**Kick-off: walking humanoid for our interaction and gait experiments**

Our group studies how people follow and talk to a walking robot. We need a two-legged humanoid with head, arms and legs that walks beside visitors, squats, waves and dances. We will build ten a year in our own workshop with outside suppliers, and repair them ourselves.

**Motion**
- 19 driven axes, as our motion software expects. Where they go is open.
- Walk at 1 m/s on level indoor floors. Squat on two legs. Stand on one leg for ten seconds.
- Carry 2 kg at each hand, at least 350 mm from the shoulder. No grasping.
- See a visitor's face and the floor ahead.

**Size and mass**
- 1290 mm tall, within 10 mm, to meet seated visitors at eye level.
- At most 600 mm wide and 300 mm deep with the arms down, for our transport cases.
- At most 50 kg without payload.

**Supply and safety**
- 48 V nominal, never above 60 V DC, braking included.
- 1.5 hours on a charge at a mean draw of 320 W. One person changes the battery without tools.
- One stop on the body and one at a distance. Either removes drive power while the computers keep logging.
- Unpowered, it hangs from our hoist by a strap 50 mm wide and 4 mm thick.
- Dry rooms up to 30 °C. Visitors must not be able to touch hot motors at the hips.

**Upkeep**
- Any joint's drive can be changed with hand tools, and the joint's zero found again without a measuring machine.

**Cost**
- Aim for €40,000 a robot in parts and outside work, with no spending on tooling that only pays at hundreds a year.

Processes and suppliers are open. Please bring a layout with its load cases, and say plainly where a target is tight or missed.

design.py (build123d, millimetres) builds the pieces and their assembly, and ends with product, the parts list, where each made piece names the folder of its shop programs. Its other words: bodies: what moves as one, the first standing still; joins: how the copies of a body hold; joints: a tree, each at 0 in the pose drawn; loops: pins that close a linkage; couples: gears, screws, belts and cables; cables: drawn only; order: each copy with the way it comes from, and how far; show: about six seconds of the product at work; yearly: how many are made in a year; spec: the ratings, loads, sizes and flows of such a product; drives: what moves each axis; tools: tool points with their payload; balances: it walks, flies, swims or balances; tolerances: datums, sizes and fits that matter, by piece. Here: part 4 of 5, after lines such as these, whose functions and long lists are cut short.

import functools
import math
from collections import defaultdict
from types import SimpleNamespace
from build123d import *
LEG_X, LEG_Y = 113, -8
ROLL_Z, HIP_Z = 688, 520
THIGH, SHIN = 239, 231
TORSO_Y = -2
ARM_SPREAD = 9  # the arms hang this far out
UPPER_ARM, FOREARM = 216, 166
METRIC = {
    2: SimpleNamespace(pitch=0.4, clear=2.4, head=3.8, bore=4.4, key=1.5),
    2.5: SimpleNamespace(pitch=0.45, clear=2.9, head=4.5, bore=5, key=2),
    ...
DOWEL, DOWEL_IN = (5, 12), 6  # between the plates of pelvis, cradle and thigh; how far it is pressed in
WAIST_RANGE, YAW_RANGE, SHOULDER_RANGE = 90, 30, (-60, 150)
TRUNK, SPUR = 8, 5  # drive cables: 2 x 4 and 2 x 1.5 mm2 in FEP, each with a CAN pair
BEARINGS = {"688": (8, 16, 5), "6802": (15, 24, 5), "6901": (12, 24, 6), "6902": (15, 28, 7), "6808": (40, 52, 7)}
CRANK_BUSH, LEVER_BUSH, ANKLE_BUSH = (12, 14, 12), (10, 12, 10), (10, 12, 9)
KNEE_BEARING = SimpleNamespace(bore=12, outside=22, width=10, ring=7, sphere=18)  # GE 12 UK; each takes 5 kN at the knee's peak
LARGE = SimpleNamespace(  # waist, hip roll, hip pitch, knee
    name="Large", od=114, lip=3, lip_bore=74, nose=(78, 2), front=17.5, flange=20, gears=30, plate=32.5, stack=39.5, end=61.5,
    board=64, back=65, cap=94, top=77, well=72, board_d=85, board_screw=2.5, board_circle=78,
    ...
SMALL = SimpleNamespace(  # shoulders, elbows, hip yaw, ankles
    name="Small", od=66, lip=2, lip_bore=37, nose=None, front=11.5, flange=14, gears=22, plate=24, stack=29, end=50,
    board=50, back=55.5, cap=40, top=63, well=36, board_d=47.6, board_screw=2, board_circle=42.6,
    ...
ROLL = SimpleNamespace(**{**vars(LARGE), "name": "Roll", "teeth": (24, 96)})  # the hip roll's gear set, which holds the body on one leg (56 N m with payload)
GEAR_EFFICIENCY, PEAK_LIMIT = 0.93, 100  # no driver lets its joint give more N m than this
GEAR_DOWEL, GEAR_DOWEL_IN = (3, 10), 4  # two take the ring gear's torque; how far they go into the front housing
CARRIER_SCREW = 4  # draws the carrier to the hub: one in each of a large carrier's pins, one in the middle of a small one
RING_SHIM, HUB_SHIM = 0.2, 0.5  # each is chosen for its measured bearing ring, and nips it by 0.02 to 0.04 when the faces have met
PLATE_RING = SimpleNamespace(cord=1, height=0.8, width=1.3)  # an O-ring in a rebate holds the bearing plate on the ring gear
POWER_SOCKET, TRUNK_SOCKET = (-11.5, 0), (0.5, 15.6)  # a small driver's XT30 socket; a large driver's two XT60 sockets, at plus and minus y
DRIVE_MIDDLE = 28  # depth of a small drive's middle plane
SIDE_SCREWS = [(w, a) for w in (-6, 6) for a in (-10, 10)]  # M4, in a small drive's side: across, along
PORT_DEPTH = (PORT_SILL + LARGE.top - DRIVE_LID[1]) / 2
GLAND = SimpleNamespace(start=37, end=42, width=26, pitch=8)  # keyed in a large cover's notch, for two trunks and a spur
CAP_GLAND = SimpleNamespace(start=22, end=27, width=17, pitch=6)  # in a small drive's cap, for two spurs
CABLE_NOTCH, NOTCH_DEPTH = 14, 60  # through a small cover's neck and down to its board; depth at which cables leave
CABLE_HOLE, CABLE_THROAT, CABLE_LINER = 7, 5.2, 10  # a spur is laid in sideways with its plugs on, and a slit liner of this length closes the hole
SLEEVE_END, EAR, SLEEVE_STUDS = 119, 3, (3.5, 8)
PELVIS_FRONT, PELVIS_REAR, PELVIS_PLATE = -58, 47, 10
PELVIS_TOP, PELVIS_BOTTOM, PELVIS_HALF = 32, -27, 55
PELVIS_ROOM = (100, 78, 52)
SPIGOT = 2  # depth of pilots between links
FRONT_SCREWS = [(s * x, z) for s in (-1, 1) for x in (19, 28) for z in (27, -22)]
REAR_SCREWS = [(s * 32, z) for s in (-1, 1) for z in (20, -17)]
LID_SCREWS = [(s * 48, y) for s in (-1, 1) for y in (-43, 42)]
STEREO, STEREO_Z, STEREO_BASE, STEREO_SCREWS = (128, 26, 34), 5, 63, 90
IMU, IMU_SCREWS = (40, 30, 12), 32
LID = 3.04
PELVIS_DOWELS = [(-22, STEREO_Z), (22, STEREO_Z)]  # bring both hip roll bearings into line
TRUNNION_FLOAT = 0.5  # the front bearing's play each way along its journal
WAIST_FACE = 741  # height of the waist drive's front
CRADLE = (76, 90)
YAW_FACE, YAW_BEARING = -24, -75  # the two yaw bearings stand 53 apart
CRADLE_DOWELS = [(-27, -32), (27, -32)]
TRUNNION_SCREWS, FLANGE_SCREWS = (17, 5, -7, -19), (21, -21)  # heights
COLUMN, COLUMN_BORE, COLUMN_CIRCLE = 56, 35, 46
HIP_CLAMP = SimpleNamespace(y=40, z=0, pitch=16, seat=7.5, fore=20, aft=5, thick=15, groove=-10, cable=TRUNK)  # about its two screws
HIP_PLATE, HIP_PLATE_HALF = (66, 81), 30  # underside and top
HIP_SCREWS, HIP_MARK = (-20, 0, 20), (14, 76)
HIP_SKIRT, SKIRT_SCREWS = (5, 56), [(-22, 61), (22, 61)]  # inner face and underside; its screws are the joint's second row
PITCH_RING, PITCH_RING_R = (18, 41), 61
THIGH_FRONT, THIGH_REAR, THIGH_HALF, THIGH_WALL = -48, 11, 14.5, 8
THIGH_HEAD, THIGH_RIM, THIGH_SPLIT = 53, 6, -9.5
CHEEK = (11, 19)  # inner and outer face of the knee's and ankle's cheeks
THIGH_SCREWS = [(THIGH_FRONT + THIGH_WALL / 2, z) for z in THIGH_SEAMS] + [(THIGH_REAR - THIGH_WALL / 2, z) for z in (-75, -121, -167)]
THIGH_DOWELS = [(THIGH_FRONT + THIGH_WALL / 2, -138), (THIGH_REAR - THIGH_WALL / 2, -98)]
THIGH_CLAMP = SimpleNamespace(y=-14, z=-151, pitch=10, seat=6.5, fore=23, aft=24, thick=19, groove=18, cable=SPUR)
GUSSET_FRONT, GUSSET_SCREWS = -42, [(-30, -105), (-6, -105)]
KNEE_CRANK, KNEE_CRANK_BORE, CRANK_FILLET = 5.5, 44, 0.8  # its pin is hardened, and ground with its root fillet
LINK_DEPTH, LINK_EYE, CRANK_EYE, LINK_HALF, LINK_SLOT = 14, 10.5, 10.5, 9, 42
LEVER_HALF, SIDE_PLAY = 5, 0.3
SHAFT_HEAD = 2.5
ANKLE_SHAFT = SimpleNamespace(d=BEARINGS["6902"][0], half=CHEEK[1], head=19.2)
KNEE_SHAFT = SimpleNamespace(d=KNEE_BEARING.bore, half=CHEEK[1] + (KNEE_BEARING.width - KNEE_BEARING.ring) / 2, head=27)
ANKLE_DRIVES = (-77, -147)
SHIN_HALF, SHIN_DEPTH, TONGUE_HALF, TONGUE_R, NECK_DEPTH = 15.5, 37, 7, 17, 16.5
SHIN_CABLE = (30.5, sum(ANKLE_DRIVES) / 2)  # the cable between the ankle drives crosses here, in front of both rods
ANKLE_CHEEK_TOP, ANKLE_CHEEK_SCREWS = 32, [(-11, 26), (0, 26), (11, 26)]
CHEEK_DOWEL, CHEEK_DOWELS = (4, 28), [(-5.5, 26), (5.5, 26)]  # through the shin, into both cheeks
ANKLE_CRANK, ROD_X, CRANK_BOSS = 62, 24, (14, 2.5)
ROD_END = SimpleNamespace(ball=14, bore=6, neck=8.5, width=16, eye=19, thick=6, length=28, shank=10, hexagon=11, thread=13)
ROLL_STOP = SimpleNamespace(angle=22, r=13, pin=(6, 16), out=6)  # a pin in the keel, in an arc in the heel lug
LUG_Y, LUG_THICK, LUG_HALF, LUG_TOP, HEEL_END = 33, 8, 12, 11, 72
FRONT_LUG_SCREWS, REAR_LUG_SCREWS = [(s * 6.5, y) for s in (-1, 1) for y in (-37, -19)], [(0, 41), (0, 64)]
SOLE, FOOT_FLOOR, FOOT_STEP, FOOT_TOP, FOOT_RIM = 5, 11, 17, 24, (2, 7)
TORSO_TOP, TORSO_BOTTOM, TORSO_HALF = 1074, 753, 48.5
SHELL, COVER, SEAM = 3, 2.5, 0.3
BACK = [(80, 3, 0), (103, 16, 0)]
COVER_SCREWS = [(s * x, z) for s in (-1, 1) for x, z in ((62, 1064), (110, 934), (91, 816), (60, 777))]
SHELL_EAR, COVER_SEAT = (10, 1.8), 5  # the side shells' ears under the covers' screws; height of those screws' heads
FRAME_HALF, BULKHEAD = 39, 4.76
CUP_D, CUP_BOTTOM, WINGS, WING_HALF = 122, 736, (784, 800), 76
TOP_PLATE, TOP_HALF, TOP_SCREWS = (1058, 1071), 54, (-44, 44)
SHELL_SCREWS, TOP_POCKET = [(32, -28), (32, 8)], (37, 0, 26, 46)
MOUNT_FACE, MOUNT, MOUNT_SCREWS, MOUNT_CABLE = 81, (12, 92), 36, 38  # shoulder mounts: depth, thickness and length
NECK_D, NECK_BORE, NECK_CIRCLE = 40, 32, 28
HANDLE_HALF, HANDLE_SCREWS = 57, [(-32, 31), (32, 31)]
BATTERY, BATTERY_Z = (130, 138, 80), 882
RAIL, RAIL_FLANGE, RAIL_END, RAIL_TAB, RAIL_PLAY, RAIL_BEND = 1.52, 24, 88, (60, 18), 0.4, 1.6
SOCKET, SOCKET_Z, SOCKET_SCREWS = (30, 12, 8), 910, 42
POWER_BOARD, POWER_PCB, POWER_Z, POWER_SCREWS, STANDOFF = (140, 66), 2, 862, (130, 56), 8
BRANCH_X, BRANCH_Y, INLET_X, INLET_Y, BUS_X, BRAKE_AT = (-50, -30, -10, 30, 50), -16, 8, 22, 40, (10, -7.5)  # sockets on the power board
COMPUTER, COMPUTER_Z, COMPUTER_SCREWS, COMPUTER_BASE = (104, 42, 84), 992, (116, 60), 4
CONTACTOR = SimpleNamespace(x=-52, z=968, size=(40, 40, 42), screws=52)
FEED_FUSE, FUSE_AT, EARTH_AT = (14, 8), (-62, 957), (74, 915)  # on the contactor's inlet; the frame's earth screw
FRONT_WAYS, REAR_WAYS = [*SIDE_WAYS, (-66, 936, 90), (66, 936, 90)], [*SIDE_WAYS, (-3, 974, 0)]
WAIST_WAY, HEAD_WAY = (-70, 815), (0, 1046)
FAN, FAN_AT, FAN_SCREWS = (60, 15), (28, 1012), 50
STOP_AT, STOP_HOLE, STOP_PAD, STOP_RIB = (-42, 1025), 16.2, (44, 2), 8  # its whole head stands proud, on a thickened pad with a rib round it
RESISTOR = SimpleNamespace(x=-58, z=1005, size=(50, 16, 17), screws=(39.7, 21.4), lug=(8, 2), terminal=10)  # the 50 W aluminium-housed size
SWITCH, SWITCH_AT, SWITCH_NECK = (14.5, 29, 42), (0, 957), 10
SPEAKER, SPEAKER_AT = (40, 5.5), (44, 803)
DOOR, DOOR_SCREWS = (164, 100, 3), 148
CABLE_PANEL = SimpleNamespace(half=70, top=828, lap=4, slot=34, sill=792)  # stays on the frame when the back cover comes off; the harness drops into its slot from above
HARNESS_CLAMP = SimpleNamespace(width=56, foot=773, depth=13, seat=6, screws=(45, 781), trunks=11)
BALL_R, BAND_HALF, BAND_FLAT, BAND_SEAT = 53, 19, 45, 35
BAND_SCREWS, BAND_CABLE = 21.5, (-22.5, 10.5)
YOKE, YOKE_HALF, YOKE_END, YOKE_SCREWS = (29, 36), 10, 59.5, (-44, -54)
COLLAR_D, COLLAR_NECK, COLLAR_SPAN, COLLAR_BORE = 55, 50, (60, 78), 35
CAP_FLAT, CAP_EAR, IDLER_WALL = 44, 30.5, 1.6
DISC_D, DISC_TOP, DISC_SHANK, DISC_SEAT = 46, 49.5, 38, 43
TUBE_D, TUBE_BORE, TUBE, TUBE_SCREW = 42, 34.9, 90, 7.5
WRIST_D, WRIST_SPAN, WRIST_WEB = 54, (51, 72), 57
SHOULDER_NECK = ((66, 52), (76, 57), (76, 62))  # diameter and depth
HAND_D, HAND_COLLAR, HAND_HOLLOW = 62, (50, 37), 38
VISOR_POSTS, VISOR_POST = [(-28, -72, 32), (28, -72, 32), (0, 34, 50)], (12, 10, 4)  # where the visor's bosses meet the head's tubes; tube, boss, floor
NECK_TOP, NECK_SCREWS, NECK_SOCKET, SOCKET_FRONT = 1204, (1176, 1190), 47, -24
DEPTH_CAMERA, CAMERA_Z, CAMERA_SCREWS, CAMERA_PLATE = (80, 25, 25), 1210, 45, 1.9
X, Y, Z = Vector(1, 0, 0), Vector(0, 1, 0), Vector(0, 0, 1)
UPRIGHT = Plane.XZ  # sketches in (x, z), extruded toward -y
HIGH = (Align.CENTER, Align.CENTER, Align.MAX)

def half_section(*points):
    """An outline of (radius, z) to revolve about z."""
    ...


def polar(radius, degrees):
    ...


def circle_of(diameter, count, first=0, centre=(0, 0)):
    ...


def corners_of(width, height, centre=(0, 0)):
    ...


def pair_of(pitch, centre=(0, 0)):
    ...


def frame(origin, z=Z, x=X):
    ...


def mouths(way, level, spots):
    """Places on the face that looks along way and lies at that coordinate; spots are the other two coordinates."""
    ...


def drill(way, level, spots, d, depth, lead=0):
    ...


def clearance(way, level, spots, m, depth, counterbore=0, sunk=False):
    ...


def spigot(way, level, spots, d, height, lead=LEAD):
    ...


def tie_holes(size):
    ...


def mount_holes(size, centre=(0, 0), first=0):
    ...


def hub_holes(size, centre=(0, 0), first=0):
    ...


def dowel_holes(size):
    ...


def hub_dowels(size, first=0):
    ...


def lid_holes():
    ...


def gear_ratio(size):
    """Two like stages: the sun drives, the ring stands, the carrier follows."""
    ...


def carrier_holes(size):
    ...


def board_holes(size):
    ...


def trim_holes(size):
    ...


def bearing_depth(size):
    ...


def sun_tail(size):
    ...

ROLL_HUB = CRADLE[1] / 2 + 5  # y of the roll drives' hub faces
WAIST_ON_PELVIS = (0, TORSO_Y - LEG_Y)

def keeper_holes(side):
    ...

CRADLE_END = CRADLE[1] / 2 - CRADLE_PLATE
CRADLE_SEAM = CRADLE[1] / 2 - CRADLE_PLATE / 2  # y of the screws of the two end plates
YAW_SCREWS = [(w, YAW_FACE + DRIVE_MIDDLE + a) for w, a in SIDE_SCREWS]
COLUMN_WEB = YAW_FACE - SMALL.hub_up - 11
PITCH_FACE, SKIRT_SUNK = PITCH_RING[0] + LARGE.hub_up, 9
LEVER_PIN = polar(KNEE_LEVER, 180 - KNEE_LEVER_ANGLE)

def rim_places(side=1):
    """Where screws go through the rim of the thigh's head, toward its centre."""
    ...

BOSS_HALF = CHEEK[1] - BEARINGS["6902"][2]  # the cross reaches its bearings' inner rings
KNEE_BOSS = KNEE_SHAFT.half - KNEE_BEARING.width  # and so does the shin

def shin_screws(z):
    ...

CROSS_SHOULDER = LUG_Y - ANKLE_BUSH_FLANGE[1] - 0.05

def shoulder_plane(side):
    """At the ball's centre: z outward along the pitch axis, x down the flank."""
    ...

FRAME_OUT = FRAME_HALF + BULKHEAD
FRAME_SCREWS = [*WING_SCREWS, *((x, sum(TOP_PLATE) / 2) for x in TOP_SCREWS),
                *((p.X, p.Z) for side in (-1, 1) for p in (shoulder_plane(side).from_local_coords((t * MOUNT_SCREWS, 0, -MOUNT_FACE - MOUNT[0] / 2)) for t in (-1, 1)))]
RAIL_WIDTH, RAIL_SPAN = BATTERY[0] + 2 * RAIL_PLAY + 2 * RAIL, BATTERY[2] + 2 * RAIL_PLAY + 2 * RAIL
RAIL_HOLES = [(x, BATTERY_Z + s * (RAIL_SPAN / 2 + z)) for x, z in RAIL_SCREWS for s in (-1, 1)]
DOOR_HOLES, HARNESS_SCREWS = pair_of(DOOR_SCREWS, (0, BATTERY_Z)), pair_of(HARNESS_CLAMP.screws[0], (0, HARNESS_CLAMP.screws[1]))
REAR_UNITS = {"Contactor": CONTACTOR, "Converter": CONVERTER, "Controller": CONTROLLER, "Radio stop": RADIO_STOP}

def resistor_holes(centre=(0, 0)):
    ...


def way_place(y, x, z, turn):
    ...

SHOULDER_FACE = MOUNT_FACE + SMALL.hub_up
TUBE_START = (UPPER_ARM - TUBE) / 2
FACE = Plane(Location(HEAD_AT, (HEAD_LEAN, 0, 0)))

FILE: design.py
def make_battery():
    """Its front is y = 0, with the mouth for the socket; a grip is sunk in its back."""
    width, length, height = BATTERY
    with BuildPart() as battery:
        with BuildSketch(UPRIGHT):
            RectangleRounded(width, height, 4)
        extrude(amount=-length)
        chamfer(battery.edges().group_by(Axis.Y)[0], 1.5)
        with Locations((0, 0, SOCKET_Z - BATTERY_Z)):
            Box(SOCKET[0] + 3 * RAIL_PLAY, 2 * SOCKET[2] + 1, SOCKET[1] + 3 * RAIL_PLAY, mode=Mode.SUBTRACT)
        with Locations(*((x, 0, z - BATTERY_Z) for x, z in pair_of(SOCKET_SCREWS, (0, SOCKET_Z)) + corners_of(*POWER_SCREWS, (0, POWER_Z))[1::2])):
            Box(8, 6, 8, mode=Mode.SUBTRACT)
        with Locations((0, length, -8), (0, length, 18)):
            Box(80, 30, 16, mode=Mode.SUBTRACT)
    return battery.part


def make_battery_socket():
    """Its flange's back is y = 0."""
    width, height, nose = SOCKET
    with BuildPart() as socket:
        with BuildSketch(UPRIGHT):
            RectangleRounded(width, height, 2)
        extrude(amount=-nose - BULKHEAD)
        chamfer(socket.edges().group_by(Axis.Y)[-1], 1.5)
        with BuildSketch(UPRIGHT):
            RectangleRounded(SOCKET_SCREWS + 9, height + 3, 3)
        extrude(amount=4)
        spigot(-Y, -4, pair_of(14), 7, 8)
        clearance(-Y, -4, pair_of(SOCKET_SCREWS), 3, 4)
    return socket.part


def make_computer():
    """Its back is y = 0; the heat sink's fins and their fan face forward, and the sockets lie in its sides and top."""
    (width, depth, height), fan = COMPUTER, make_fan()
    with BuildPart() as computer:
        Box(width, depth, height, align=(Align.CENTER, Align.MAX, Align.CENTER))
        with Locations(*((x, -depth, 0) for x in range(-42, 43, 12))):
            Box(8, 32, height, mode=Mode.SUBTRACT)
        with Locations(frame((0, -depth, 0), -Y)):
            add(fan)
        Box(COMPUTER_SCREWS[0] + 10, COMPUTER_BASE, height, align=(Align.CENTER, Align.MAX, Align.CENTER))
        clearance(-Y, -COMPUTER_BASE, corners_of(*COMPUTER_SCREWS), 4, COMPUTER_BASE)
    return computer.part


INLET_STUD = (FUSE_AT[0] - CONTACTOR.x, FUSE_AT[1] - CONTACTOR.z)


def flanged_unit(unit):
    """A box with two ears; its back is y = 0."""
    with BuildPart() as box:
        Box(*unit.size, align=(Align.CENTER, Align.MIN, Align.CENTER))
        fillet(box.edges().filter_by(Axis.Y), 3)
        with BuildSketch(UPRIGHT):
            SlotCenterToCenter(unit.screws, 10)
        extrude(amount=-3.5)
        clearance(Y, 3.5, pair_of(unit.screws), 4, 3.5)
        if unit is CONTACTOR:
            drill(Y, unit.size[1], [INLET_STUD], 5, 10)
    return box.part


def make_brake_resistor():
    """Its foot is y = 0."""
    (length, height, _), (lug, thick) = RESISTOR.size, RESISTOR.lug
    with BuildPart() as resistor:
        Box(*RESISTOR.size, align=(Align.CENTER, Align.MIN, Align.CENTER))
        fillet(resistor.edges().filter_by(Axis.X).group_by(Axis.Y)[-1], 4)
        with BuildSketch(UPRIGHT):
            with Locations(*((x, z / 2) for x, z in resistor_holes())):
                SlotCenterToCenter(RESISTOR.screws[1] / 2, lug, rotation=90)
        extrude(amount=-thick)
        drill(Y, height, resistor_holes(), METRIC[3].bore, height - thick)
        drill(Y, thick, resistor_holes(), 3.2, thick)
        for side in (-1, 1):
            spigot(X * side, side * length / 2, [(height / 2, 0)], 2.5, RESISTOR.terminal, 0)
    return resistor.part


def make_fan():
    """The outlet is z = 0."""
    side, depth = FAN
    with BuildPart() as fan:
        with BuildSketch():
            RectangleRounded(side, side, 4)
            Circle(side / 2 - 1.5, mode=Mode.SUBTRACT)
            Circle(side / 4)
            with PolarLocations(3 * side / 8, 7):
                Rectangle(side / 4 + 2, 2, rotation=20)
        extrude(amount=depth)
        drill(-Z, 0, corners_of(FAN_SCREWS, FAN_SCREWS), 4.3, depth)
    return fan.part


def make_nut():
    """ISO 4032 M4."""
    with BuildPart() as nut:
        with BuildSketch():
            RegularPolygon(3.5, 6, major_radius=False)
            Circle(2, mode=Mode.SUBTRACT)
        extrude(amount=3.2)
    return nut.part


def make_stop_button():
    """The panel's face is z = 0."""
    with BuildPart() as button:
        revolve(half_section((0, 27), (15, 27, 8), (15, 13), (6, 13), (6, 5), (10, 5), (10, 0), (8, 0), (8, -10), (7.5, -10), (7.5, -34), (0, -34)), Axis.Z)
    return button.part


def make_main_switch():
    """The panel's inside is z = 0; neck and button go out through it."""
    with BuildPart() as switch:
        Box(*SWITCH, align=HIGH)
        spigot(Z, 0, [(0, 0)], SWITCH_NECK, 7)
        spigot(Z, 7, [(0, 0)], 6.5, 6)
    return switch.part


def make_speaker():
    d, depth = SPEAKER
    with BuildPart() as speaker:
        revolve(half_section((0, -1.5), (d / 2 - 2.6, 0), (d / 2, 0), (d / 2, -1.5), (d / 2 - 3.7, -3), (8.5, -3), (8.5, -depth), (0, -depth)), Axis.Z)
    return speaker.part


# ---------------------------------------------------------------- Where each copy lies, what it moves with, and the order of assembly
PLACES, BODIES = defaultdict(list), defaultdict(list, pelvis=[])
JOINS, JOINTS, COUPLES, LOOPS, DRIVES, TOOLS, CABLES, MOTORS, ORDER = ([] for _ in range(9))
SIDES = {"left": 1, "right": -1}
CAP, SUNK_HEAD, BUTTON = "ISO4762", "ISO10642", "ISO7380"
SCREW_NAMES = {CAP: "Cap screw", SUNK_HEAD: "Countersunk screw", BUTTON: "Button screw"}
SCREWS, DRIVE_PLACES = {}, {}


def point(place, *local):
    return (place * Pos(*local)).position


def heading(place, way):
    return point(place, *way) - place.position


def numbers(vector):
    return [round(v, 4) + 0.0 for v in vector]


def copy_of(piece, body, place):
    PLACES[piece].append(place)
    BODIES[body].append(name := f"{piece}-{len(PLACES[piece])}")
    return name


def put(steps, way, travel, *names):
    steps.append({"put": list(names), "from": numbers(way.normalized()), "travel": travel})
    return names[0]


def fit(steps, piece, body, place, way=Z, travel=120):
    """Places one copy, and puts it on from that side."""
    return put(steps, way, travel, copy_of(piece, body, place))


def mount(steps, name, group, way, travel=150):
    """Puts on what was built aside."""
    steps.append({"group": name, "steps": group})
    put(steps, way, travel, "@" + name)


def fasten(steps, body, place, kind, m, length, way, level, spots, travel=None, name=None):
    # Screws in metal go in with medium thread locker
    SCREWS[piece := f"{name or SCREW_NAMES[kind]} M{m}x{length}"] = (kind, m, length)
    put(steps, heading(place, way), travel or length + 12, *(copy_of(piece, body, place * mouth) for mouth in mouths(way, level, spots)))


def bearing(steps, code, place, outer_body, inner_body, way, travel=60):
    rings = copy_of(f"Bearing {code} outer ring", outer_body, place), copy_of(f"Bearing {code} inner ring", inner_body, place)
    put(steps, way, travel, *rings)
    return rings


def join(how, first, *others):
    JOINS.extend([first, other, how] for other in others)


def pin(steps, holder, body, place, size, pressed, way, level, spots):
    """Presses dowels so far into the holder's face."""
    dowels = [copy_of("Dowel {}x{}".format(*size), body, place * mouth * Pos(0, 0, -pressed)) for mouth in mouths(way, level, spots)]
    put(steps, heading(place, way), pressed + 10, *dowels)
    join("press", holder, *dowels)


def hinge(name, on, moves, at, axis, span=None):
    JOINTS.append({"name": name, "type": "hinge", "on": on, "moves": moves, "at": numbers(at), "axis": numbers(axis), **({"range": list(span)} if span else {})})


def joint_drive(size, joint, fixed, moving, place, hub_x, turn=0, geared=None, gears=None):
    """One drive, built aside; gives its steps, its place and its rating."""
    steps, rotor, up, gears = [], f"{joint} rotor", heading(place, Z), gears or size
    out = frame(place.position, up, hub_x) * Rot(Z=turn)
    DRIVE_PLACES[joint] = place
    MOTORS.append((size, fixed, place))
    named = lambda piece: f"{size.name} {piece}"
    front = fit(steps, named("front housing"), fixed, place, up)
    roller = Pos(0, 0, -bearing_depth(size))
    outer, inner = copy_of(named("roller outer ring"), fixed, place * roller), copy_of(named("roller inner ring"), moving, out * roller)
    put(steps, -up, 40, outer, inner)
    if size is LARGE:
        fit(steps, "Hub shim", moving, out * Pos(0, 0, -size.lip), up, 20)
    hub = fit(steps, named("output hub"), moving, out, up, 40)
    fit(steps, named("ring shim"), fixed, place * roller * Pos(0, 0, -RING_SHIM), -up, 20)
    dowels = [copy_of("Dowel 3x10", fixed, place * mouth) for mouth in mouths(-Z, GEAR_DOWEL_IN - size.front, dowel_holes(size))]
    put(steps, -up, 15, *dowels)
    ring, carrier, sun = (copy_of(f"{gears.name} {piece}", body, at) for piece, body, at in (("ring gear", fixed, place), ("planet carrier", moving, out), ("sun shaft", rotor, place)))
    put(steps, -up, 40, ring, carrier, sun)
    fasten(steps, moving, out, CAP, CARRIER_SCREW, size.carrier_length, Z, size.hub_up - CARRIER_SCREW - 0.5, carrier_holes(size), 30)
    pin(steps, hub, moving, out, size.hub_dowel, size.hub_dowel_in, Z, size.hub_up, hub_dowels(size))
    support = []
    plate = fit(support, named("bearing plate"), fixed, place)
    for depth, way in ((size.gears + BEARINGS[size.bearing][2], up), (size.boss_end, -up)):
        rings = bearing(support, size.bearing, place * Pos(0, 0, -depth), fixed, rotor, way, 20)
        join("press", plate, rings[0])
        join("press", sun, rings[1])
    mount(steps, f"{joint} bearings", support, -up, 50)
    spinning = []
    rotor_body = fit(spinning, named("rotor hub"), rotor, place)
    magnets = fit(spinning, named("magnet rotor"), rotor, place, up, 30)
    join("glue", rotor_body, magnets, fit(spinning, named("ring magnet"), rotor, place, -up, 10))
    mount(steps, f"{joint} rotor", spinning, -up, 50)
    wound = []
    housing = fit(wound, named("motor housing"), fixed, place)
    coils = fit(wound, named("stator"), fixed, place, -up, 50)
    fit(wound, named("O-ring"), fixed, place * Pos(0, 0, PLATE_RING.height / 2 - size.plate), up, 20)
    mount(steps, f"{joint} stator", wound, -up, 60)
    join("press", sun, fit(steps, "Stem bush", rotor, place * Pos(0, 0, -sun_tail(size)), -up, 15))
    fit(steps, named("encoder stem"), moving, out, -up, 60)
    lid = []
    fit(lid, named("cover"), fixed, place)
    fit(lid, named("driver board"), fixed, place * Pos(0, 0, -size.board) * Rot(X=180), up, 30)
    fasten(lid, fixed, place, CAP, size.board_screw, 6 if size is LARGE else 5, Z, -size.board, board_holes(size))
    mount(steps, f"{joint} cover", lid, -up, 30)
    fasten(steps, fixed, place, CAP, size.tie, size.tie_length, -Z, size.tie_sunk - size.back, tie_holes(size))
    join("glue", housing, coils)
    join("press", front, outer, *dowels)
    join("press", hub, inner)
    join("glue", sun, rotor_body)
    geared, ratio = geared or joint, gear_ratio(gears)
    along = 1 if up.dot(Vector(*next(j["axis"] for j in JOINTS if j["name"] == geared))) > 0 else -1
    hinge(rotor, fixed, rotor, place.position, up * along)
    COUPLES.append({"follows": rotor, "drive": geared, "ratio": ratio * (1 if next(j["on"] for j in JOINTS if j["name"] == geared) == fixed else -1), "between": [sun, carrier], "unit": True})
    rated, peak = (min(round(t * ratio * GEAR_EFFICIENCY), PEAK_LIMIT) for t in size.torque)
    DRIVES.append({"joint": joint, "by": [coils, magnets], "rated": rated, "peak": peak, "speed": round(size.rpm * 6 / ratio, -1), "brake": False})
    return SimpleNamespace(steps=steps, place=place, rating=DRIVES[-1])


def cap_on(steps, drive, body, piece="Drive cap"):
    """Once its cables are plugged in."""
    aside, back = [], heading(drive.place, -Z)
    cap = fit(aside, piece, body, drive.place)
    fit(aside, "Cap gland", body, drive.place, -back, 20)
    mount(steps, cap, aside, back, 20)
    fasten(steps, body, drive.place, CAP, 3, 8, -Z, -SMALL.back - 3, trim_holes(SMALL))


def lid_on(steps, drive, body, piece="Large lid"):
    """Once its cables are plugged in."""
    back = heading(drive.place, -Z)
    fit(steps, "Port gland", body, drive.place, back, 15)
    fit(steps, piece, body, drive.place, back, 10)
    fasten(steps, body, drive.place, SUNK_HEAD, 3, 8, -Z, -LARGE.top, lid_holes())


def sleeve_on(steps, drive, body, piece):
    fit(steps, piece, body, drive.place, heading(drive.place, -Z), 70)
    fasten(steps, body, drive.place, BUTTON, 3, 6, -Z, -LARGE.back - EAR, trim_holes(LARGE))


def joint_shaft(steps, at, side, fork, bodies, knee=False):
    """Two bearings go into the cheeks, and the shaft and its cap clamp them on the piece between."""
    form, shaft, lid, kind = (KNEE_SHAFT, "Knee shaft", "Knee cap", "GE12") if knee else (ANKLE_SHAFT, "Joint shaft", "Shaft cap", "6902")
    for s, cheek in zip((side, -side), fork):
        rings = bearing(steps, kind, frame(at + X * s * (KNEE_BOSS + KNEE_BEARING.width / 2 if knee else BOSS_HALF), X * s, Y), *bodies, X * s, 20)
        join("press", cheek, rings[0])
    fit(steps, shaft, bodies[1], frame(at, X * side, Y), X * side, 50)
    cap = frame(at - X * side * form.half, X * -side, Y)
    fit(steps, lid, bodies[1], cap, X * -side, 10)
    fasten(steps, bodies[1], cap, SUNK_HEAD, 5, 12, Z, SHAFT_HEAD, [(0, 0)])


def build_foot(name, at):
    steps, lugs, foot, cross = [], [], f"{name} foot", f"{name} ankle cross"
    ankle, floor = Pos(at), Pos(at.X, at.Y, 0)
    plate = fit(steps, "Foot", foot, floor)
    join("glue", plate, fit(steps, "Sole", foot, floor, -Z, 20))
    spider = fit(lugs, "Ankle cross", cross, frame(at, Y, X))
    pin(lugs, spider, cross, frame(at, Y, X), ROLL_STOP.pin, ROLL_STOP.pin[1] - ROLL_STOP.out, Z, CROSS_SHOULDER, [(0, ROLL_STOP.r)])
    for piece, s in (("Front lug", -1), ("Heel lug", 1)):
        bushed = []
        lug = fit(bushed, piece, foot, ankle)
        join("press", lug, fit(bushed, "Ankle bush", foot, frame(at + Y * s * LUG_Y, Y * -s, X), Y * -s, 20))
        mount(lugs, f"{name} {piece.lower()}", bushed, Y * s, 30)
    mount(steps, f"{name} cross", lugs, Z, 40)
    fasten(steps, foot, floor, SUNK_HEAD, 4, 12, -Z, SOLE, FRONT_LUG_SCREWS)
    fasten(steps, foot, floor, SUNK_HEAD, 5, 16, -Z, SOLE, REAR_LUG_SCREWS)
    return steps

def build_shin(name, side):
    """The shin with its foot, both ankle drives, their rods, and the knee's link."""
    steps, shin, foot, cross, link = [], f"{name} shin", f"{name} foot", f"{name} ankle cross", f"{name} knee link"
    knee, out = Vector(side * LEG_X, LEG_Y, HIP_Z - THIGH), X * side
    ankle = knee - Z * SHIN
    hinge(f"{name} ankle pitch", shin, cross, ankle, -X, (-35, 40))
    hinge(f"{name} ankle roll", cross, foot, ankle, Y * -side, (-20, 20))
    beam = fit(steps, "Shin", shin, Pos(knee))
    eye = knee + Vector(0, *LEVER_PIN)
    join("press", beam, fit(steps, "Lever bush", shin, frame(eye - X * LEVER_HALF, X, Y), X, 20))
    pin(steps, beam, shin, Pos(ankle), CHEEK_DOWEL, CHEEK_DOWEL[1] / 2 + CHEEK[0], X, CHEEK[0], CHEEK_DOWELS)
    for s in (-1, 1):
        join("press", beam, fit(steps, "Cable liner", shin, frame(knee + Vector(s * SHIN_HALF, *SHIN_CABLE), X * -s, Y), X * s, 15))
    bushed = []
    place = frame(eye + Z * THIGH, Z, out)
    bar = fit(bushed, "Knee link", link, place)
    join("press", bar, fit(bushed, "Crank bush", link, frame(eye + Z * THIGH + out * (LINK_HALF - CRANK_BUSH[2]), out, Y), out, 20))
    mount(steps, link, bushed, Z, 40)
    join("press", bar, fit(steps, "Lever pin", link, frame(eye, out, Y), out, 30))
    fit(steps, "Circlip", link, frame(eye - out * LINK_HALF, -out, Z), -out, 10)
    LOOPS.append({"between": [link, shin], "at": numbers(eye), "axis": [1, 0, 0]})
    mount(steps, foot, build_foot(name, ankle), -Z, 60)
    cheeks = []
    for s in (side, -side):
        cheeks.append(fit(steps, "Ankle cheek", shin, frame(ankle, Z, X * s), X * s, 30))
        fasten(steps, shin, frame(ankle, Z, X * s), CAP, 4, 12, X, CHEEK[1] - 4, ANKLE_CHEEK_SCREWS)
    joint_shaft(steps, ankle, side, cheeks, (shin, cross))
    for which, z, s, rod_piece, axis in (("lower", ANKLE_DRIVES[1], -side, "Short rod", "roll"), ("upper", ANKLE_DRIVES[0], side, "Long rod", "pitch")):
        crank, rod, centre = f"{name} {which} crank", f"{name} {which} rod", knee + Z * z
        hinge(crank, shin, crank, centre, -X)
        drive = joint_drive(SMALL, f"{name} ankle {axis}", shin, crank, frame(centre + X * s * DRIVE_MIDDLE, X * s, -Y), Y, geared=crank)
        lever = 1 if axis == "pitch" else ROD_X / ANKLE_CRANK  # both motors work on both axes; each axis is listed under one of them, with what the two give together
        drive.rating.update(rated=round(2 * drive.rating["rated"] * lever), peak=round(2 * drive.rating["peak"] * lever), speed=round(drive.rating["speed"] / lever, -1))
        drive.rating["with"] = f"{name} ankle {'roll' if axis == 'pitch' else 'pitch'}"
        mount(steps, f"{name} {which} ankle drive", drive.steps, X * -s, 70)
        fasten(steps, shin, Pos(knee), SUNK_HEAD, 4, 10, -Y, -SHIN_DEPTH, shin_screws(z), name="Shin screw")
        cap_on(steps, drive, shin, "Strapped drive cap" if name == "left" else "Drive cap")
        hub = frame(centre + X * s * (DRIVE_MIDDLE + SMALL.hub_up), X * s, Y)
        fit(steps, "Ankle crank", crank, hub, X * s, 20)
        fasten(steps, crank, hub, CAP, 3, 8, Z, 3, hub_holes(SMALL))
        top, bottom = (p + Vector(s * ROD_X, ANKLE_CRANK, 0) for p in (centre, ankle))
        linkage = []
        fit(linkage, rod_piece, rod, Pos(bottom))
        for end, body, way in ((bottom, foot, -Z), (top, crank, Z)):
            fit(linkage, "Jam nut", rod, frame(end - way * ROD_END.length, -way), way, 20)
            put(linkage, way, 20, copy_of("Rod end eye", rod, frame(end, -way)), copy_of("Rod end ball", body, frame(end, -way)))
        mount(steps, rod, linkage, Y, 40)
        fasten(steps, crank, Pos(top), CAP, 6, 25, X * -s, -s * ROD_END.width / 2, [(0, 0)])
        fasten(steps, foot, Pos(bottom), CAP, 6, 30, X * s, s * ROD_END.width / 2, [(0, 0)])
        JOINTS.append({"name": rod, "type": "ball", "on": crank, "moves": rod, "at": numbers(top), "axis": [1, 0, 0], "range": {"tilt": [-25, 25], "lean": [-25, 25], "turn": [-50, 50]}})
        LOOPS.append({"between": [rod, foot], "at": numbers(bottom), "axis": [1, 0, 0], "type": "ball"})
    return steps


def build_leg(name, side):
    """From the hip's ring down; gives its steps and its pitch drive."""
    steps, hip, thigh, shin, crank = [], f"{name} hip", f"{name} thigh", f"{name} shin", f"{name} knee crank"
    at, out, title = Vector(side * LEG_X, LEG_Y, HIP_Z), X * side, name.title()
    here, turned = Pos(at), frame(at, Z, out)
    hinge(f"{name} hip pitch", hip, thigh, at, -X, (-30, 100))
    hinge(f"{name} knee", thigh, shin, at - Z * THIGH, X, (0, 120))
    hinge(crank, thigh, crank, at, X)
    hinge(f"{name} knee link", crank, f"{name} knee link", at + Vector(0, *LEVER_PIN), X)
    fit(steps, "Pitch ring", hip, turned)
    pitch = joint_drive(LARGE, f"{name} hip pitch", hip, thigh, frame(at + out * PITCH_FACE, -out, Y), Y)
    mount(steps, f"{name} hip pitch drive", pitch.steps, out, 40)
    fasten(steps, hip, turned, SUNK_HEAD, 5, 16, -X, PITCH_RING[0], mount_holes(LARGE))
    beam = fit(steps, f"{title} thigh beam", thigh, here, -out, 30)
    fasten(steps, thigh, here, SUNK_HEAD, 5, 14, -out, side * CHEEK[0], hub_holes(LARGE), 40)
    pin(steps, beam, thigh, here, DOWEL, 7.5, -out, side * THIGH_SPLIT, THIGH_DOWELS)
    mount(steps, shin, build_shin(name, side), -out, 90)
    lid = []
    plate = fit(lid, f"{title} thigh plate", thigh, here)
    lever = Vector(0, *LEVER_PIN).normalized()
    knee = joint_drive(LARGE, f"{name} knee", thigh, crank, frame(at - out * THIGH_HALF, out, Y), lever, 30, geared=crank)
    mount(lid, f"{name} knee drive", knee.steps, -out, 30)
    fasten(lid, thigh, here, SUNK_HEAD, 5, 16, out, side * THIGH_SPLIT, mount_holes(LARGE))
    sleeve_on(lid, knee, thigh, "Drum sleeve")
    hub = frame(at + out * THIGH_SPLIT, out, lever)
    fit(lid, "Knee crank", crank, hub, out, 20)
    fasten(lid, crank, hub, SUNK_HEAD, 5, 12, Z, KNEE_CRANK, hub_holes(LARGE, first=30))
    mount(steps, f"{name} knee lid", lid, -out, 50)
    fasten(steps, thigh, here, CAP, 4, 12, -out, side * (2.5 - THIGH_HALF), THIGH_SCREWS)
    for place in rim_places(side):
        fasten(steps, thigh, here * place, SUNK_HEAD, 4, 12, Z, -0.2, [(0, 0)])
    joint_shaft(steps, at - Z * THIGH, side, (beam, plate), (thigh, shin), knee=True)
    lid_on(steps, knee, thigh)
    steps.append({"put": [copy_of(f"{title} gusset", thigh, here)], "path": [numbers(out * 0.5 + Vector(0, 0.5, -25)), numbers(out * 40 + Y * 60)]})
    fasten(steps, thigh, here, CAP, 3, 10, out, side * (THIGH_HALF + 6.5), GUSSET_SCREWS, 30)
    clamp = frame(at + Vector(side * THIGH_HALF, THIGH_CLAMP.y, THIGH_CLAMP.z), out, Z * -side)
    fit(steps, "Thigh clamp", thigh, clamp, out, 20)
    fasten(steps, thigh, clamp, CAP, 3, 10, Z, THIGH_CLAMP.seat, pair_of(THIGH_CLAMP.pitch), 30)
    return steps, pitch


def build_cradle(name, side):
    """The cradle with the yaw drive, its column and the hip plate."""
    steps, cradle, hip = [], f"{name} cradle", f"{name} hip"
    at, out = Vector(side * LEG_X, LEG_Y, ROLL_Z), X * side
    here = Pos(at)
    hinge(f"{name} hip yaw", cradle, hip, at, Z * side, (-YAW_RANGE, YAW_RANGE))
    box = fit(steps, f"{name.title()} cradle", cradle, here)
    for s in (-1, 1):
        pin(steps, box, cradle, here, DOWEL, DOWEL_IN, Y * s, s * CRADLE_END, CRADLE_DOWELS)
    outer, _ = bearing(steps, "6808", here * Pos(0, 0, YAW_BEARING), cradle, hip, -Z, 20)
    yaw = joint_drive(SMALL, f"{name} hip yaw", cradle, hip, frame(at + Z * YAW_FACE, -Z, out), X)
    cap_on(yaw.steps, yaw, cradle)
    mount(steps, f"{name} hip yaw drive", yaw.steps, Z, 70)
    fasten(steps, cradle, here, SUNK_HEAD, 4, 12, out, side * CRADLE[0] / 2, YAW_SCREWS)
    fit(steps, "Yaw column", hip, here, -Z, 60)
    join("press", box, outer)
    fasten(steps, hip, here, CAP, 3, 16, -Z, COLUMN_WEB, hub_holes(SMALL), 70)
    plate = frame((at.X, at.Y, HIP_Z), Z, out)
    fit(steps, "Hip plate", hip, plate, -Z, 20)
    fasten(steps, hip, plate, CAP, 4, 20, -Z, HIP_PLATE[0] + 4.5, circle_of(COLUMN_CIRCLE, 6, 30))
    fit(steps, "Trunnion plate", cradle, here, -Y, 20)
    for s in (-1, 1):
        fasten(steps, cradle, here, SUNK_HEAD, 3, 12, X * s, s * CRADLE[0] / 2, [(-CRADLE_SEAM, z) for z in TRUNNION_SCREWS])
    return steps


PELVIS, CHEST_FRAME = Pos(0, LEG_Y, ROLL_Z), Pos(0, TORSO_Y, 0)


def build_pelvis(steps):
    body = "pelvis"
    fit(steps, "Pelvis rear plate", body, PELVIS)
    fit(steps, "Data gland", body, PELVIS * frame((0, PELVIS_REAR + PELVIS_PLATE, STEREO_Z), Y), Y, 20)
    for name, side in SIDES.items():
        at, cradle = Vector(side * LEG_X, LEG_Y, ROLL_Z), f"{name} cradle"
        here = Pos(at)
        hinge(f"{name} hip roll", body, cradle, at, Y * -side, (-20, 30))
        roll = joint_drive(LARGE, f"{name} hip roll", body, cradle, frame(at + Y * (ROLL_HUB + LARGE.hub_up), -Y, Z.rotate(Axis.Y, -60 * side)), X, gears=ROLL)  # its cables leave inward
        mount(steps, f"{name} hip roll drive", roll.steps, Y, 30)
        fasten(steps, body, here, SUNK_HEAD, 5, 20, -Y, PELVIS_REAR, mount_holes(LARGE, first=30))
        sleeve_on(steps, roll, body, "Drum sleeve")
        lid_on(steps, roll, body)
        fit(steps, "Roll flange", cradle, here, -Y, 30)
        fasten(steps, cradle, here, CAP, 5, 12, -Y, CRADLE[1] / 2, hub_holes(LARGE), 30)
        mount(steps, cradle, build_cradle(name, side), -Y, 40)
        for s in (-1, 1):
            fasten(steps, cradle, here, BUTTON, 5, 12, X * s, s * CRADLE[0] / 2, [(CRADLE_SEAM, z) for z in FLANGE_SCREWS])
        clamp = frame(at + Vector(side * CRADLE[0] / 2, HIP_CLAMP.y, HIP_CLAMP.z), X * side, Z * -side)
        fit(steps, "Hip clamp", cradle, clamp, X * side, 20)
        fasten(steps, cradle, clamp, CAP, 3, 12, Z, HIP_CLAMP.seat, pair_of(HIP_CLAMP.pitch), 30)
    pinned = []
    block = fit(pinned, "Pelvis block", body, PELVIS)
    for way, face in ((-Y, PELVIS_FRONT + PELVIS_PLATE - SPIGOT), (Y, PELVIS_REAR + SPIGOT)):
        pin(pinned, block, body, PELVIS, DOWEL, DOWEL_IN, way, face, PELVIS_DOWELS)
    mount(steps, "pelvis block", pinned, -Y, 40)
    fasten(steps, body, PELVIS, CAP, 6, 20, Y, PELVIS_REAR + PELVIS_PLATE, REAR_SCREWS)
    front = []
    plate = fit(front, "Pelvis front plate", body, PELVIS)
    fit(front, "Stereo camera", body, PELVIS * Pos(0, PELVIS_FRONT, STEREO_Z), -Y, 20)
    fasten(front, body, PELVIS, SUNK_HEAD, 4, 16, Y, PELVIS_FRONT + PELVIS_PLATE - SPIGOT, pair_of(STEREO_SCREWS, (0, STEREO_Z)))
    mount(steps, "pelvis front", front, -Y, 30)
    fasten(steps, body, PELVIS, CAP, 4, 10, -Y, PELVIS_FRONT + 4, FRONT_SCREWS, 45)
    for name, side in SIDES.items():
        end = frame(point(PELVIS, side * LEG_X, PELVIS_FRONT, 0), -Y)
        outer, _ = bearing(steps, "6901", end * Pos(0, 0, -BEARINGS["6901"][2]), body, f"{name} cradle", -Y, 20)
        join("press", plate, outer)
        fasten(steps, body, PELVIS, BUTTON, 3, 8, -Y, PELVIS_FRONT, keeper_holes(side))
        fit(steps, "Washer M6", f"{name} cradle", end * Pos(0, 0, TRUNNION_FLOAT), -Y, 10)
        fasten(steps, f"{name} cradle", end, BUTTON, 6, 12, Z, TRUNNION_FLOAT + 1.6, [(0, 0)])
    fit(steps, "Waist cone", body, Pos(0, TORSO_Y, ROLL_Z + PELVIS_TOP), Z, 20)


def ball_joint(steps, joint, band, band_body, yoke, yoke_body):
    """A drive, slid into its band and screwed through the band's side."""
    out = heading(yoke, Z)
    drive = joint_drive(SMALL, joint, band_body, yoke_body, frame(yoke.position + out * DRIVE_MIDDLE, out, heading(band, X)), heading(yoke, X))
    fit(drive.steps, "Cable anchor", band_body, drive.place, -out, 20)
    mount(steps, f"{joint} drive", drive.steps, out, 70)
    fasten(steps, band_body, band, CAP, 4, 12, X, 38.5, SIDE_SCREWS, 35)


def yoke_on(steps, joint, yoke, band_body, body):
    """Arms and caps go on from both sides, once collar and band are in place."""
    out, other = heading(yoke, Z), yoke * Rot(Y=180)
    fit(steps, "Drive arm", body, yoke, out, 20)
    fasten(steps, body, yoke, SUNK_HEAD, 4, 14, Z, YOKE[1], [(0, y) for y in YOKE_SCREWS])
    fit(steps, "Drive side cap", body, yoke, out, 35)
    fit(steps, "Hub disc", body, yoke, out, 20)
    fasten(steps, body, yoke, CAP, 3, 16, Z, DISC_SEAT, hub_holes(SMALL))
    idler = []
    arm = fit(idler, "Idler arm", body, other)
    outer, _ = bearing(idler, "6808", other * Pos(0, 0, DRIVE_MIDDLE), body, band_body, out, 20)
    mount(steps, f"{joint} idler", idler, -out, 20)
    join("press", arm, outer)
    fasten(steps, body, other, SUNK_HEAD, 4, 14, Z, YOKE[1], [(0, y) for y in YOKE_SCREWS])
    fit(steps, "Idler side cap", body, other, -out, 35)
    fasten(steps, body, other, CAP, 3, 8, Z, YOKE[1] + 2, [(0, CAP_EAR)], 25)


def tube_fastened(steps, body, place, way, across, level, length):
    for s in (-1, 1):
        fasten(steps, body, place, SUNK_HEAD, 3, length, way * s, s * (across - 0.2), [(0, level)] if way == Z else [(level, 0)])


def arm_frames(side):
    plane, (c, s) = shoulder_plane(side), polar(1, ARM_SPREAD)
    down, across = Vector(side * s, 0, -c), Vector(side * c, 0, s)
    shoulder = plane.origin + Y * TORSO_Y
    elbow = shoulder + down * UPPER_ARM
    toward = lambda at, y, z: frame(at, z, y.cross(z))
    return SimpleNamespace(mount=CHEST_FRAME * Location(plane), down=down, across=across, hand=frame(elbow + down * FOREARM, down.cross(Y), Y),
                           shoulder_band=frame(shoulder, plane.x_dir.cross(plane.z_dir), plane.x_dir), shoulder_yoke=toward(shoulder, -down, -Y),
                           elbow_band=frame(elbow, Y.cross(down), -Y), elbow_yoke=toward(elbow, down, -across))


def build_arm(steps, name, side):
    f, shoulder, upper, fore = arm_frames(side), f"{name} shoulder", f"{name} upper arm", f"{name} forearm"
    outward = heading(f.mount, Z)
    hinge(f"{name} shoulder roll", shoulder, upper, f.shoulder_band.position, Y * -side, (-10 - ARM_SPREAD, 130 - ARM_SPREAD))
    hinge(f"{name} elbow", upper, fore, f.elbow_band.position, f.across * -side, (0, 120))
    cable_way = f.mount.position + heading(f.mount, X) * BAND_CABLE[0] + Y * BAND_CABLE[1]

    def lined(piece, depth, way, travel):
        """With a liner in its cable's hole."""
        aside = []
        holder = fit(aside, piece, shoulder, f.shoulder_band)
        join("press", holder, fit(aside, "Cable liner", shoulder, frame(cable_way - outward * depth, outward, heading(f.mount, X)), way, 20))
        mount(steps, f"{name} {piece.lower()}", aside, outward, travel)

    lined("Shoulder neck" if side > 0 else "Right shoulder neck", SHOULDER_NECK[2][1], outward, 40)
    fasten(steps, shoulder, f.shoulder_band, CAP, 3, 12, Y, 7 - MOUNT_FACE, hub_holes(SMALL, first=22.5), 45)
    lined("Joint band", BAND_FLAT, -outward, 20)
    fasten(steps, shoulder, f.shoulder_band, CAP, 5, 20, Y, -BAND_SEAT, pair_of(2 * BAND_SCREWS), 21)
    ball_joint(steps, f"{name} shoulder roll", f.shoulder_band, shoulder, f.shoulder_yoke, upper)
    limb, lower = [], []
    collar = fit(limb, "Yoke collar", upper, f.shoulder_yoke)
    tube = fit(limb, "Upper arm tube", upper, frame(f.shoulder_yoke.position + f.down * TUBE_START, f.down, f.across), f.down, 30)
    join("glue", tube, collar, fit(limb, "Yoke collar", upper, f.elbow_yoke, f.down, 30))
    for yoke in (f.shoulder_yoke, f.elbow_yoke):
        tube_fastened(limb, upper, yoke, X, COLLAR_D / 2, -TUBE_START - TUBE_SCREW, 10)
    fit(lower, "Joint band", fore, f.elbow_band)
    collar = fit(lower, "Forearm collar", fore, f.elbow_band, f.down, 20)
    fasten(lower, fore, f.elbow_band, CAP, 5, 20, Y, -BAND_SEAT, pair_of(2 * BAND_SCREWS), 21)
    ball_joint(lower, f"{name} elbow", f.elbow_band, fore, f.elbow_yoke, upper)
    join("glue", collar, fit(lower, "Forearm tube", fore, frame(f.elbow_band.position + f.down * WRIST_WEB, f.down, f.across), f.down, 30))
    tube_fastened(lower, fore, f.elbow_band, Z, WRIST_D / 2, -WRIST_WEB - TUBE_SCREW, 10)
    hand = fit(lower, "Hand", fore, f.hand, f.down, 30)
    tube_fastened(lower, fore, f.hand, X, HAND_COLLAR[0] / 2, FOREARM - WRIST_WEB - TUBE + TUBE_SCREW, 8)
    mount(limb, fore, lower, f.down, 40)
    yoke_on(limb, f"{name} elbow", f.elbow_yoke, fore, upper)
    mount(steps, upper, limb, f.down, 40)
    yoke_on(steps, f"{name} shoulder roll", f.shoulder_yoke, shoulder, upper)
    TOOLS.append({"on": hand, "at": numbers(f.hand.position), "payload_kg": 2})


def build_head(steps):
    body, here, eye = "torso", CHEST_FRAME, []
    fit(steps, "Head shell", body, here, Z, 100)
    fit(eye, "Camera plate", body, here)
    fit(eye, "Depth camera", body, here * Pos(0, SOCKET_FRONT - CAMERA_PLATE, CAMERA_Z), -Y, 20)
    fasten(eye, body, here, BUTTON, 3, 6, Y, SOCKET_FRONT, pair_of(CAMERA_SCREWS, (0, CAMERA_Z)))
    mount(steps, "eye", eye, -Y, 90)
    fasten(steps, body, here, BUTTON, 4, 10, -Y, SOCKET_FRONT - CAMERA_PLATE, [(0, z) for z in NECK_SCREWS], 80)
    glass, face = [], here * FACE.location
    visor = fit(glass, "Visor", body, here)
    inserts = [copy_of("Insert M4", body, face * mouths(-Z, z, [(x, y)])[0]) for x, y, z in VISOR_POSTS]
    put(glass, -FACE.z_dir, 15, *inserts)
    join("glue", visor, *inserts)
    mount(steps, "visor", glass, FACE.z_dir, 40)
    for x, y, z in VISOR_POSTS:
        fasten(steps, body, face, BUTTON, 4, 10, -Z, z - VISOR_POST[2], [(x, y)], z + 40)


def line_ways(steps, plate, y, ways, holes):
    """Rubber trims and bushes keep the cables off a bulkhead's edges."""
    put(steps, -Y, 15, *(copy_of("Window trim", "torso", CHEST_FRAME * way_place(y, *way)) for way in ways))
    out = Y if y > 0 else -Y
    for mouth in mouths(out, out.Y * FRAME_OUT, holes):
        join("press", plate, fit(steps, "Cable bush", "torso", CHEST_FRAME * mouth, out, 15))


def build_torso():
    """The frame with its drives and electrics, the side shells, arms and head."""
    steps, body, here = [], "torso", CHEST_FRAME
    hinge("waist", "pelvis", body, (0, TORSO_Y, WAIST_FACE), Z, (-WAIST_RANGE, WAIST_RANGE))
    fit(steps, "Waist cup", body, here)
    waist = joint_drive(LARGE, "waist", body, "pelvis", frame((0, TORSO_Y, WAIST_FACE), -Z, Y), X)
    mount(steps, "waist drive", waist.steps, Z, 80)
    fasten(steps, body, here, SUNK_HEAD, 5, 16, -Z, CUP_BOTTOM, mount_holes(LARGE, first=30))
    lid_on(steps, waist, body)
    front = []
    line_ways(front, fit(front, "Front bulkhead", body, here), -FRAME_OUT, FRONT_WAYS, [WAIST_WAY, HEAD_WAY])
    fit(front, "Computer", body, here * Pos(0, -FRAME_OUT, COMPUTER_Z), -Y, 20)
    fasten(front, body, here, CAP, 4, 8, -Y, -FRAME_OUT - COMPUTER_BASE, corners_of(*COMPUTER_SCREWS, (0, COMPUTER_Z)), 60)
    fit(front, "Earth lug", body, here * mouths(-Y, -FRAME_OUT, [EARTH_AT])[0], -Y, 20)
    fasten(front, body, here, CAP, 4, 8, -Y, -FRAME_OUT - 2, [EARTH_AT])
    fit(front, "Battery socket", body, here * Pos(0, -FRAME_OUT, SOCKET_Z), -Y, 30)
    fasten(front, body, here, CAP, 3, 8, -Y, -FRAME_OUT - 4, pair_of(SOCKET_SCREWS, (0, SOCKET_Z)))
    posts = corners_of(*POWER_SCREWS, (0, POWER_Z))
    put(front, -Y, 20, *(copy_of("Standoff", body, here * mouth) for mouth in mouths(-Y, -FRAME_OUT, posts)))
    fit(front, "Power board", body, here * frame((0, -FRAME_OUT - STANDOFF, POWER_Z), -Y), -Y, 20)
    fasten(front, body, here, CAP, 3, 6, -Y, -FRAME_OUT - STANDOFF - POWER_PCB, posts)
    for s in (-1, 1):
        fit(front, "Battery rail", body, here * frame((0, 0, BATTERY_Z + s * RAIL_SPAN / 2), Z * -s, X * -s), Y, 20)
    fasten(front, body, here, BUTTON, 4, 6, Y, RAIL - FRAME_HALF, RAIL_HOLES)
    mount(steps, "front frame", front, -Y, 180)
    top = []
    fit(top, "Top plate", body, here)
    fit(top, "Neck", body, here, Z, 20)
    fasten(top, body, here, CAP, 4, 20, -Z, TOP_PLATE[0], circle_of(NECK_CIRCLE, 4, 45))
    fit(top, "Handle", body, here, Z, 20)
    fasten(top, body, here, CAP, 6, 25, -Z, TOP_PLATE[0], HANDLE_SCREWS)
    mount(steps, "top", top, Y, 60)
    for name, side in SIDES.items():
        f, block = arm_frames(side), []
        outward = heading(f.mount, Z)
        hinge(f"{name} shoulder pitch", body, f"{name} shoulder", f.mount.position, outward * -side, SHOULDER_RANGE)
        seat = fit(block, "Shoulder mount", body, f.mount)
        join("press", seat, fit(block, "Cable liner", body, f.mount * Pos(MOUNT_CABLE, 0, -MOUNT_FACE - (MOUNT[0] + CABLE_LINER) / 2), outward, 20))
        pitch = joint_drive(SMALL, f"{name} shoulder pitch", body, f"{name} shoulder", f.mount * Pos(0, 0, -SHOULDER_FACE) * Rot(Z=135 * side), heading(f.mount, X), -SMALL.hub_dowel_angle)
        cap_on(pitch.steps, pitch, body)
        mount(block, f"{name} shoulder pitch drive", pitch.steps, -outward, 30)
        fasten(block, body, f.mount, SUNK_HEAD, 4, 12, Z, -MOUNT_FACE, mount_holes(SMALL, first=45))
        join("glue", seat, fit(block, "Stop buffer", body, f.mount * Pos(0, 0, -MOUNT_FACE), outward, 20))
        mount(steps, f"{name} shoulder block", block, Y, 100)
    fasten(steps, body, here, CAP, 5, 12, -Y, -FRAME_OUT, FRAME_SCREWS)
    rear = []
    line_ways(rear, fit(rear, "Rear bulkhead", body, here), FRAME_HALF, REAR_WAYS, [WAIST_WAY])
    mount(steps, "rear frame", rear, Y, 80)
    fasten(steps, body, here, CAP, 5, 12, Y, FRAME_OUT, FRAME_SCREWS)
    fit(steps, "Brake resistor", body, here * Pos(RESISTOR.x, FRAME_OUT, RESISTOR.z), Y, 30)
    fasten(steps, body, here, CAP, 3, 6, Y, FRAME_OUT + RESISTOR.lug[1], resistor_holes((RESISTOR.x, RESISTOR.z)), 30)
    for piece, unit in REAR_UNITS.items():
        fit(steps, piece, body, here * Pos(unit.x, FRAME_OUT, unit.z), Y, 30)
        fasten(steps, body, here, CAP, 4, 8, Y, FRAME_OUT + 3.5, pair_of(unit.screws, (unit.x, unit.z)), 50)
    inlet = here * mouths(Y, FRAME_OUT + CONTACTOR.size[1], [FUSE_AT])[0]
    fit(steps, "Feed fuse", body, inlet, Y, 20)
    fasten(steps, body, inlet, CAP, 5, 16, Z, FEED_FUSE[1], [(0, 0)])
    for name, side in SIDES.items():
        fit(steps, f"{name.title()} side shell", body, here, X * side, 140)
        fasten(steps, body, here, BUTTON, 3, 10, Z, TORSO_TOP, [(side * x, y) for x, y in SHELL_SCREWS])
        build_arm(steps, name, side)
    build_head(steps)
    return steps


def close_torso(steps):
    """The harness is whole and plugged in by now; only the leads of fan, main switch and stop button go with the back cover."""
    body, here, low, back, face = "torso", CHEST_FRAME, [], [], BACK[1][0]
    inside = lambda spot: here * frame((spot[0], face - COVER, spot[1]), -Y)

    def with_inserts(aside, piece, holes):
        holder, inserts = fit(aside, piece, body, here), [copy_of("Insert M4", body, here * mouth) for mouth in mouths(Y, face, holes)]
        put(aside, Y, 15, *inserts)
        join("press", holder, *inserts)
        return holder

    fit(steps, "Chest cover", body, here, -Y, 80)
    fasten(steps, body, here, CAP, 3, 10, -Y, -FRAME_OUT - COVER_SEAT, COVER_SCREWS, 90)
    join("glue", with_inserts(low, "Cable panel", HARNESS_SCREWS), fit(low, "Loudspeaker", body, inside(SPEAKER_AT) * Rot(X=180), -Y, 70))
    mount(steps, "cable panel", low, Y, 80)
    fasten(steps, body, here, CAP, 3, 10, Y, FRAME_OUT + COVER_SEAT, [spot for spot in COVER_SCREWS if spot[1] < CABLE_PANEL.sill], 80)
    fit(steps, "Harness clamp", body, here, Y, 20)
    fasten(steps, body, here, CAP, 4, 12, Y, face + HARNESS_CLAMP.seat, HARNESS_SCREWS)
    with_inserts(back, "Back cover", DOOR_HOLES)
    fan_holes = corners_of(FAN_SCREWS, FAN_SCREWS, FAN_AT)
    fit(back, "Fan", body, inside(FAN_AT), -Y, 70)
    fasten(back, body, here, BUTTON, 4, 22, Y, face, fan_holes)
    put(back, -Y, 50, *(copy_of("Nut M4", body, inside(spot) * Pos(0, 0, FAN[1])) for spot in fan_holes))
    fit(back, "Stop button", body, here * frame((STOP_AT[0], face, STOP_AT[1]), Y), Y, 70)
    fit(back, "Stop button nut", body, inside(STOP_AT) * Pos(0, 0, STOP_PAD[1]), -Y, 70)
    fit(back, "Main switch", body, here * frame((SWITCH_AT[0], face - COVER, SWITCH_AT[1]), Y), -Y, 70)
    fit(back, "Main switch nut", body, here * frame((SWITCH_AT[0], face, SWITCH_AT[1]), Y), Y, 20)
    mount(steps, "back", back, Y, 80)
    fasten(steps, body, here, CAP, 3, 10, Y, FRAME_OUT + COVER_SEAT, [spot for spot in COVER_SCREWS if spot[1] > CABLE_PANEL.sill], 80)
    fit(steps, "Battery", body, here * Pos(0, -FRAME_HALF, BATTERY_Z), Y, 160)
    fit(steps, "Battery door", body, here, Y, 20)
    put(steps, Y, 20, *(copy_of("Thumb screw", body, here * mouth) for mouth in mouths(Y, face + DOOR[2], DOOR_HOLES)))


def build_robot():
    build_pelvis(ORDER)
    mount(ORDER, "upper body", build_torso(), Z, 30)
    fasten(ORDER, "pelvis", PELVIS, CAP, 5, 30, -Z, PELVIS_BOTTOM + PELVIS_ROOM[2], hub_holes(LARGE, WAIST_ON_PELVIS), 90)
    lid, floor = [], PELVIS * Pos(0, 0, PELVIS_BOTTOM - LID)
    fit(lid, "Pelvis lid", "pelvis", floor)
    fit(lid, "Inertial sensor", "pelvis", floor * Pos(0, 0, LID), Z, 20)
    fasten(lid, "pelvis", floor, CAP, 3, 6, Z, LID + 3, pair_of(IMU_SCREWS))
    mount(ORDER, "pelvis lid", lid, -Z, 40)
    fasten(ORDER, "pelvis", floor, BUTTON, 3, 8, -Z, 0, LID_SCREWS)
    for name, side in SIDES.items():
        (leg, pitch), hip, ring = build_leg(name, side), f"{name} hip", frame((side * LEG_X, LEG_Y, HIP_Z), Z, X * side)
        mount(ORDER, f"{name} leg", leg, -Z, 40)
        fasten(ORDER, hip, ring, CAP, 5, 16, X, PITCH_RING[1] - 5.2, [(y, sum(HIP_PLATE) / 2) for y in HIP_SCREWS])
        fasten(ORDER, hip, ring, CAP, 5, 25, X, PITCH_RING[1] - SKIRT_SUNK, SKIRT_SCREWS)
        sleeve_on(ORDER, pitch, hip, f"{name.title()} hip sleeve")
        lid_on(ORDER, pitch, hip, "Hip lid")
    close_torso(ORDER)


def in_tree_order(joints):
    """Each joint after the one that moves what it sits on."""
    known, ordered = {"pelvis"}, []
    while len(ordered) < len(joints):
        ready = [j for j in joints if j["on"] in known and j["moves"] not in known]
        ordered += ready
        known |= {j["moves"] for j in ready}
    return ordered


build_robot()

# ---------------------------------------------------------------- Cables
def cable(d, *legs):
    """Each leg is a body and the points that move with it; the cable runs smoothly through them all."""
    stops = [(body, Vector(spot)) for body, *spots in legs for spot in spots]
    spots = [spot for _, spot in stops]
    steps = [(b - a).normalized() for a, b in zip(spots, spots[1:])]
    ways = [steps[0], *((a + b).normalized() for a, b in zip(steps, steps[1:])), steps[-1]]
    CABLES.append({"d": d, "finish": "black rubber", "through": [[body, [round(v, 1) for v in spot], [round(v, 2) for v in way]] for (body, spot), way in zip(stops, ways)]})


def along(origin, *axes):
    """Points counted from an origin along three axes."""
    return lambda *spots: [Vector(origin) + axes[0] * u + axes[1] * v + axes[2] * w for u, v, w in spots]


def large_port(place, across):
    """From a plug on a large drive's board out through the gland; across counts its holes from the middle one."""
    return [point(place, r, across * GLAND.pitch, -PORT_DEPTH) for r in (GLAND.start - 7, GLAND.end + 5)]


def small_port(place, across):
    """From the plug on a small drive's board out through one of the two holes in its cap's gland."""
    return [point(place, -r, across * CAP_GLAND.pitch / 2, -NOTCH_DEPTH) for r in (-POWER_SOCKET[0], CAP_GLAND.end + 3)]


def wire_motor(size, body, place):
    """The leads of the three windings and of their thermistor, from the stator's end, past the board's screws, to their holes in it."""
    start, end = size.gap_d / 2 + 3.5, size.stack + size.motor[1] + size.overhang
    for angle in (*size.phases, size.thermistor):
        cable(1 if angle == size.thermistor else round(size.lead_hole - 0.4, 1), (body, point(place, *polar(start, angle - 15), -end), point(place, *polar(size.phase_circle / 2, angle), -size.board)))


def branch_socket(k):
    """The angled plug on one of the power board's sockets."""
    return point(CHEST_FRAME, BRANCH_X[k], -FRAME_OUT - STANDOFF - POWER_PCB - 14, POWER_Z + BRANCH_Y)


def clamped(x, d):
    """Down through the harness clamp."""
    return [(x, BACK[1][0] + d / 2, z) for z in (CABLE_PANEL.sill + 2, CABLE_PANEL.sill - 4, HARNESS_CLAMP.foot + 2, HARNESS_CLAMP.foot - 6)]


def wire_leg(name, side):
    torso, hip = along((0, TORSO_Y, 0), X * side, Y, Z), along((side * LEG_X, LEG_Y, ROLL_Z), X * side, Y, Z)
    drum, knee = (along((side * LEG_X, LEG_Y, z), X * side, Y, Z) for z in (HIP_Z, HIP_Z - THIGH))
    roll, yaw, pitch, bend, upper, lower = (DRIVE_PLACES[f"{name} {joint}"] for joint in ("hip roll", "hip yaw", "hip pitch", "knee", "ankle pitch", "ankle roll"))
    cradle, thigh, shin = f"{name} cradle", f"{name} thigh", f"{name} shin"
    cable(TRUNK, ("torso", branch_socket(4 if side > 0 else 0), *torso((68, -68, 844), (80, -62, 844), (88, -51, 846), (90, -30, 850), (87, 33, 851), (82, 45, 845), (66, 59, 834), (39, 72, 831), (18, 91, 823), (11.5, 104, 806), *clamped(HARNESS_CLAMP.trunks, TRUNK))),  # hangs between the hip drives, 90 longer than the waist's full turn needs
          ("pelvis", *hip((-102, 116, 30), (-101, 126, -23), (-97, 106, -46), (-94, 78, -38), (-94, 72, -1), (-93, 89, 26), (-81, 112, 34), (-63, 125, 27)), *large_port(roll, side)[::-1]))
    cable(SPUR, ("pelvis", *large_port(roll, 0), *hip((-58, 123, 34), (-68, 103, 44), (-63, 72, 45), (-59, 42, 42))), (cradle, *hip((-58, 16, 37), (-48, 4, 36)), *small_port(yaw, -side)[::-1]))
    groove = (CRADLE[0] / 2 + TRUNK / 2, HIP_CLAMP.y + HIP_CLAMP.groove)
    cable(TRUNK, ("pelvis", *large_port(roll, -side), *hip((-58, 120, 45), (-65, 98, 57), (-48, 63, 57), (-34, 42, 55))), (cradle, *hip((-13, 28, 57), (19, 26, 61), (38, 28, 48), (*groove, 22), (*groove, 12), (*groove, -12), (*groove, -22), (42, 35, -43), (31, 45, -62))),
          (f"{name} hip", *drum((15, 58, 87), (13, 72, 60), (34, 83, 36), (66, 92, 18), (89, 75, 9)), *large_port(pitch, -side)[::-1]))
    cable(TRUNK, (f"{name} hip", *large_port(pitch, side), *drum((89, 75, -10), (67, 93, -24))), (thigh, *drum((30, 86, -46), (-6, 86, -44), (-36, 91, -20), (-67, 92, 1), (-83, 73, 8)), *large_port(bend, side)[::-1]))
    groove = (THIGH_HALF + SPUR / 2, THIGH_CLAMP.y + THIGH_CLAMP.groove)
    cable(SPUR, (thigh, *large_port(bend, 0), *drum((-84, 69, -2), (-64, 83, -11), (-20, 66, -20), (0, 58, -36), (4, 45, -54), (17, 18, -86), (*groove, -120), (*groove, -138), (*groove, -164)),
                 *knee((19, 6, 62), (13, 21, 49), (-18, 21, 46), (-30, 12, 33))),  # it crosses above the fold, and passes the knee beside its axis
          (shin, *knee((-28, 11, 2), (-30, 26, -22), (-32, 54, -41), (-32, 57, -62), (-31, 48, -73)), *small_port(upper, -side)[::-1]))
    cable(SPUR, (shin, *small_port(upper, side), *knee((-32, 35, -81), (-32, 41, -88), (-30.5, 41.5, -97.5), (-24.5, 33, -109), *((x, *SHIN_CABLE) for x in (-17, -10, 10, 17)), (22, 30.5, -114.5), (26.5, 32, -120.5), (35, 44, -137), (34, 43, -145), (32, 36, -149.5)), *small_port(lower, -side)[::-1]))
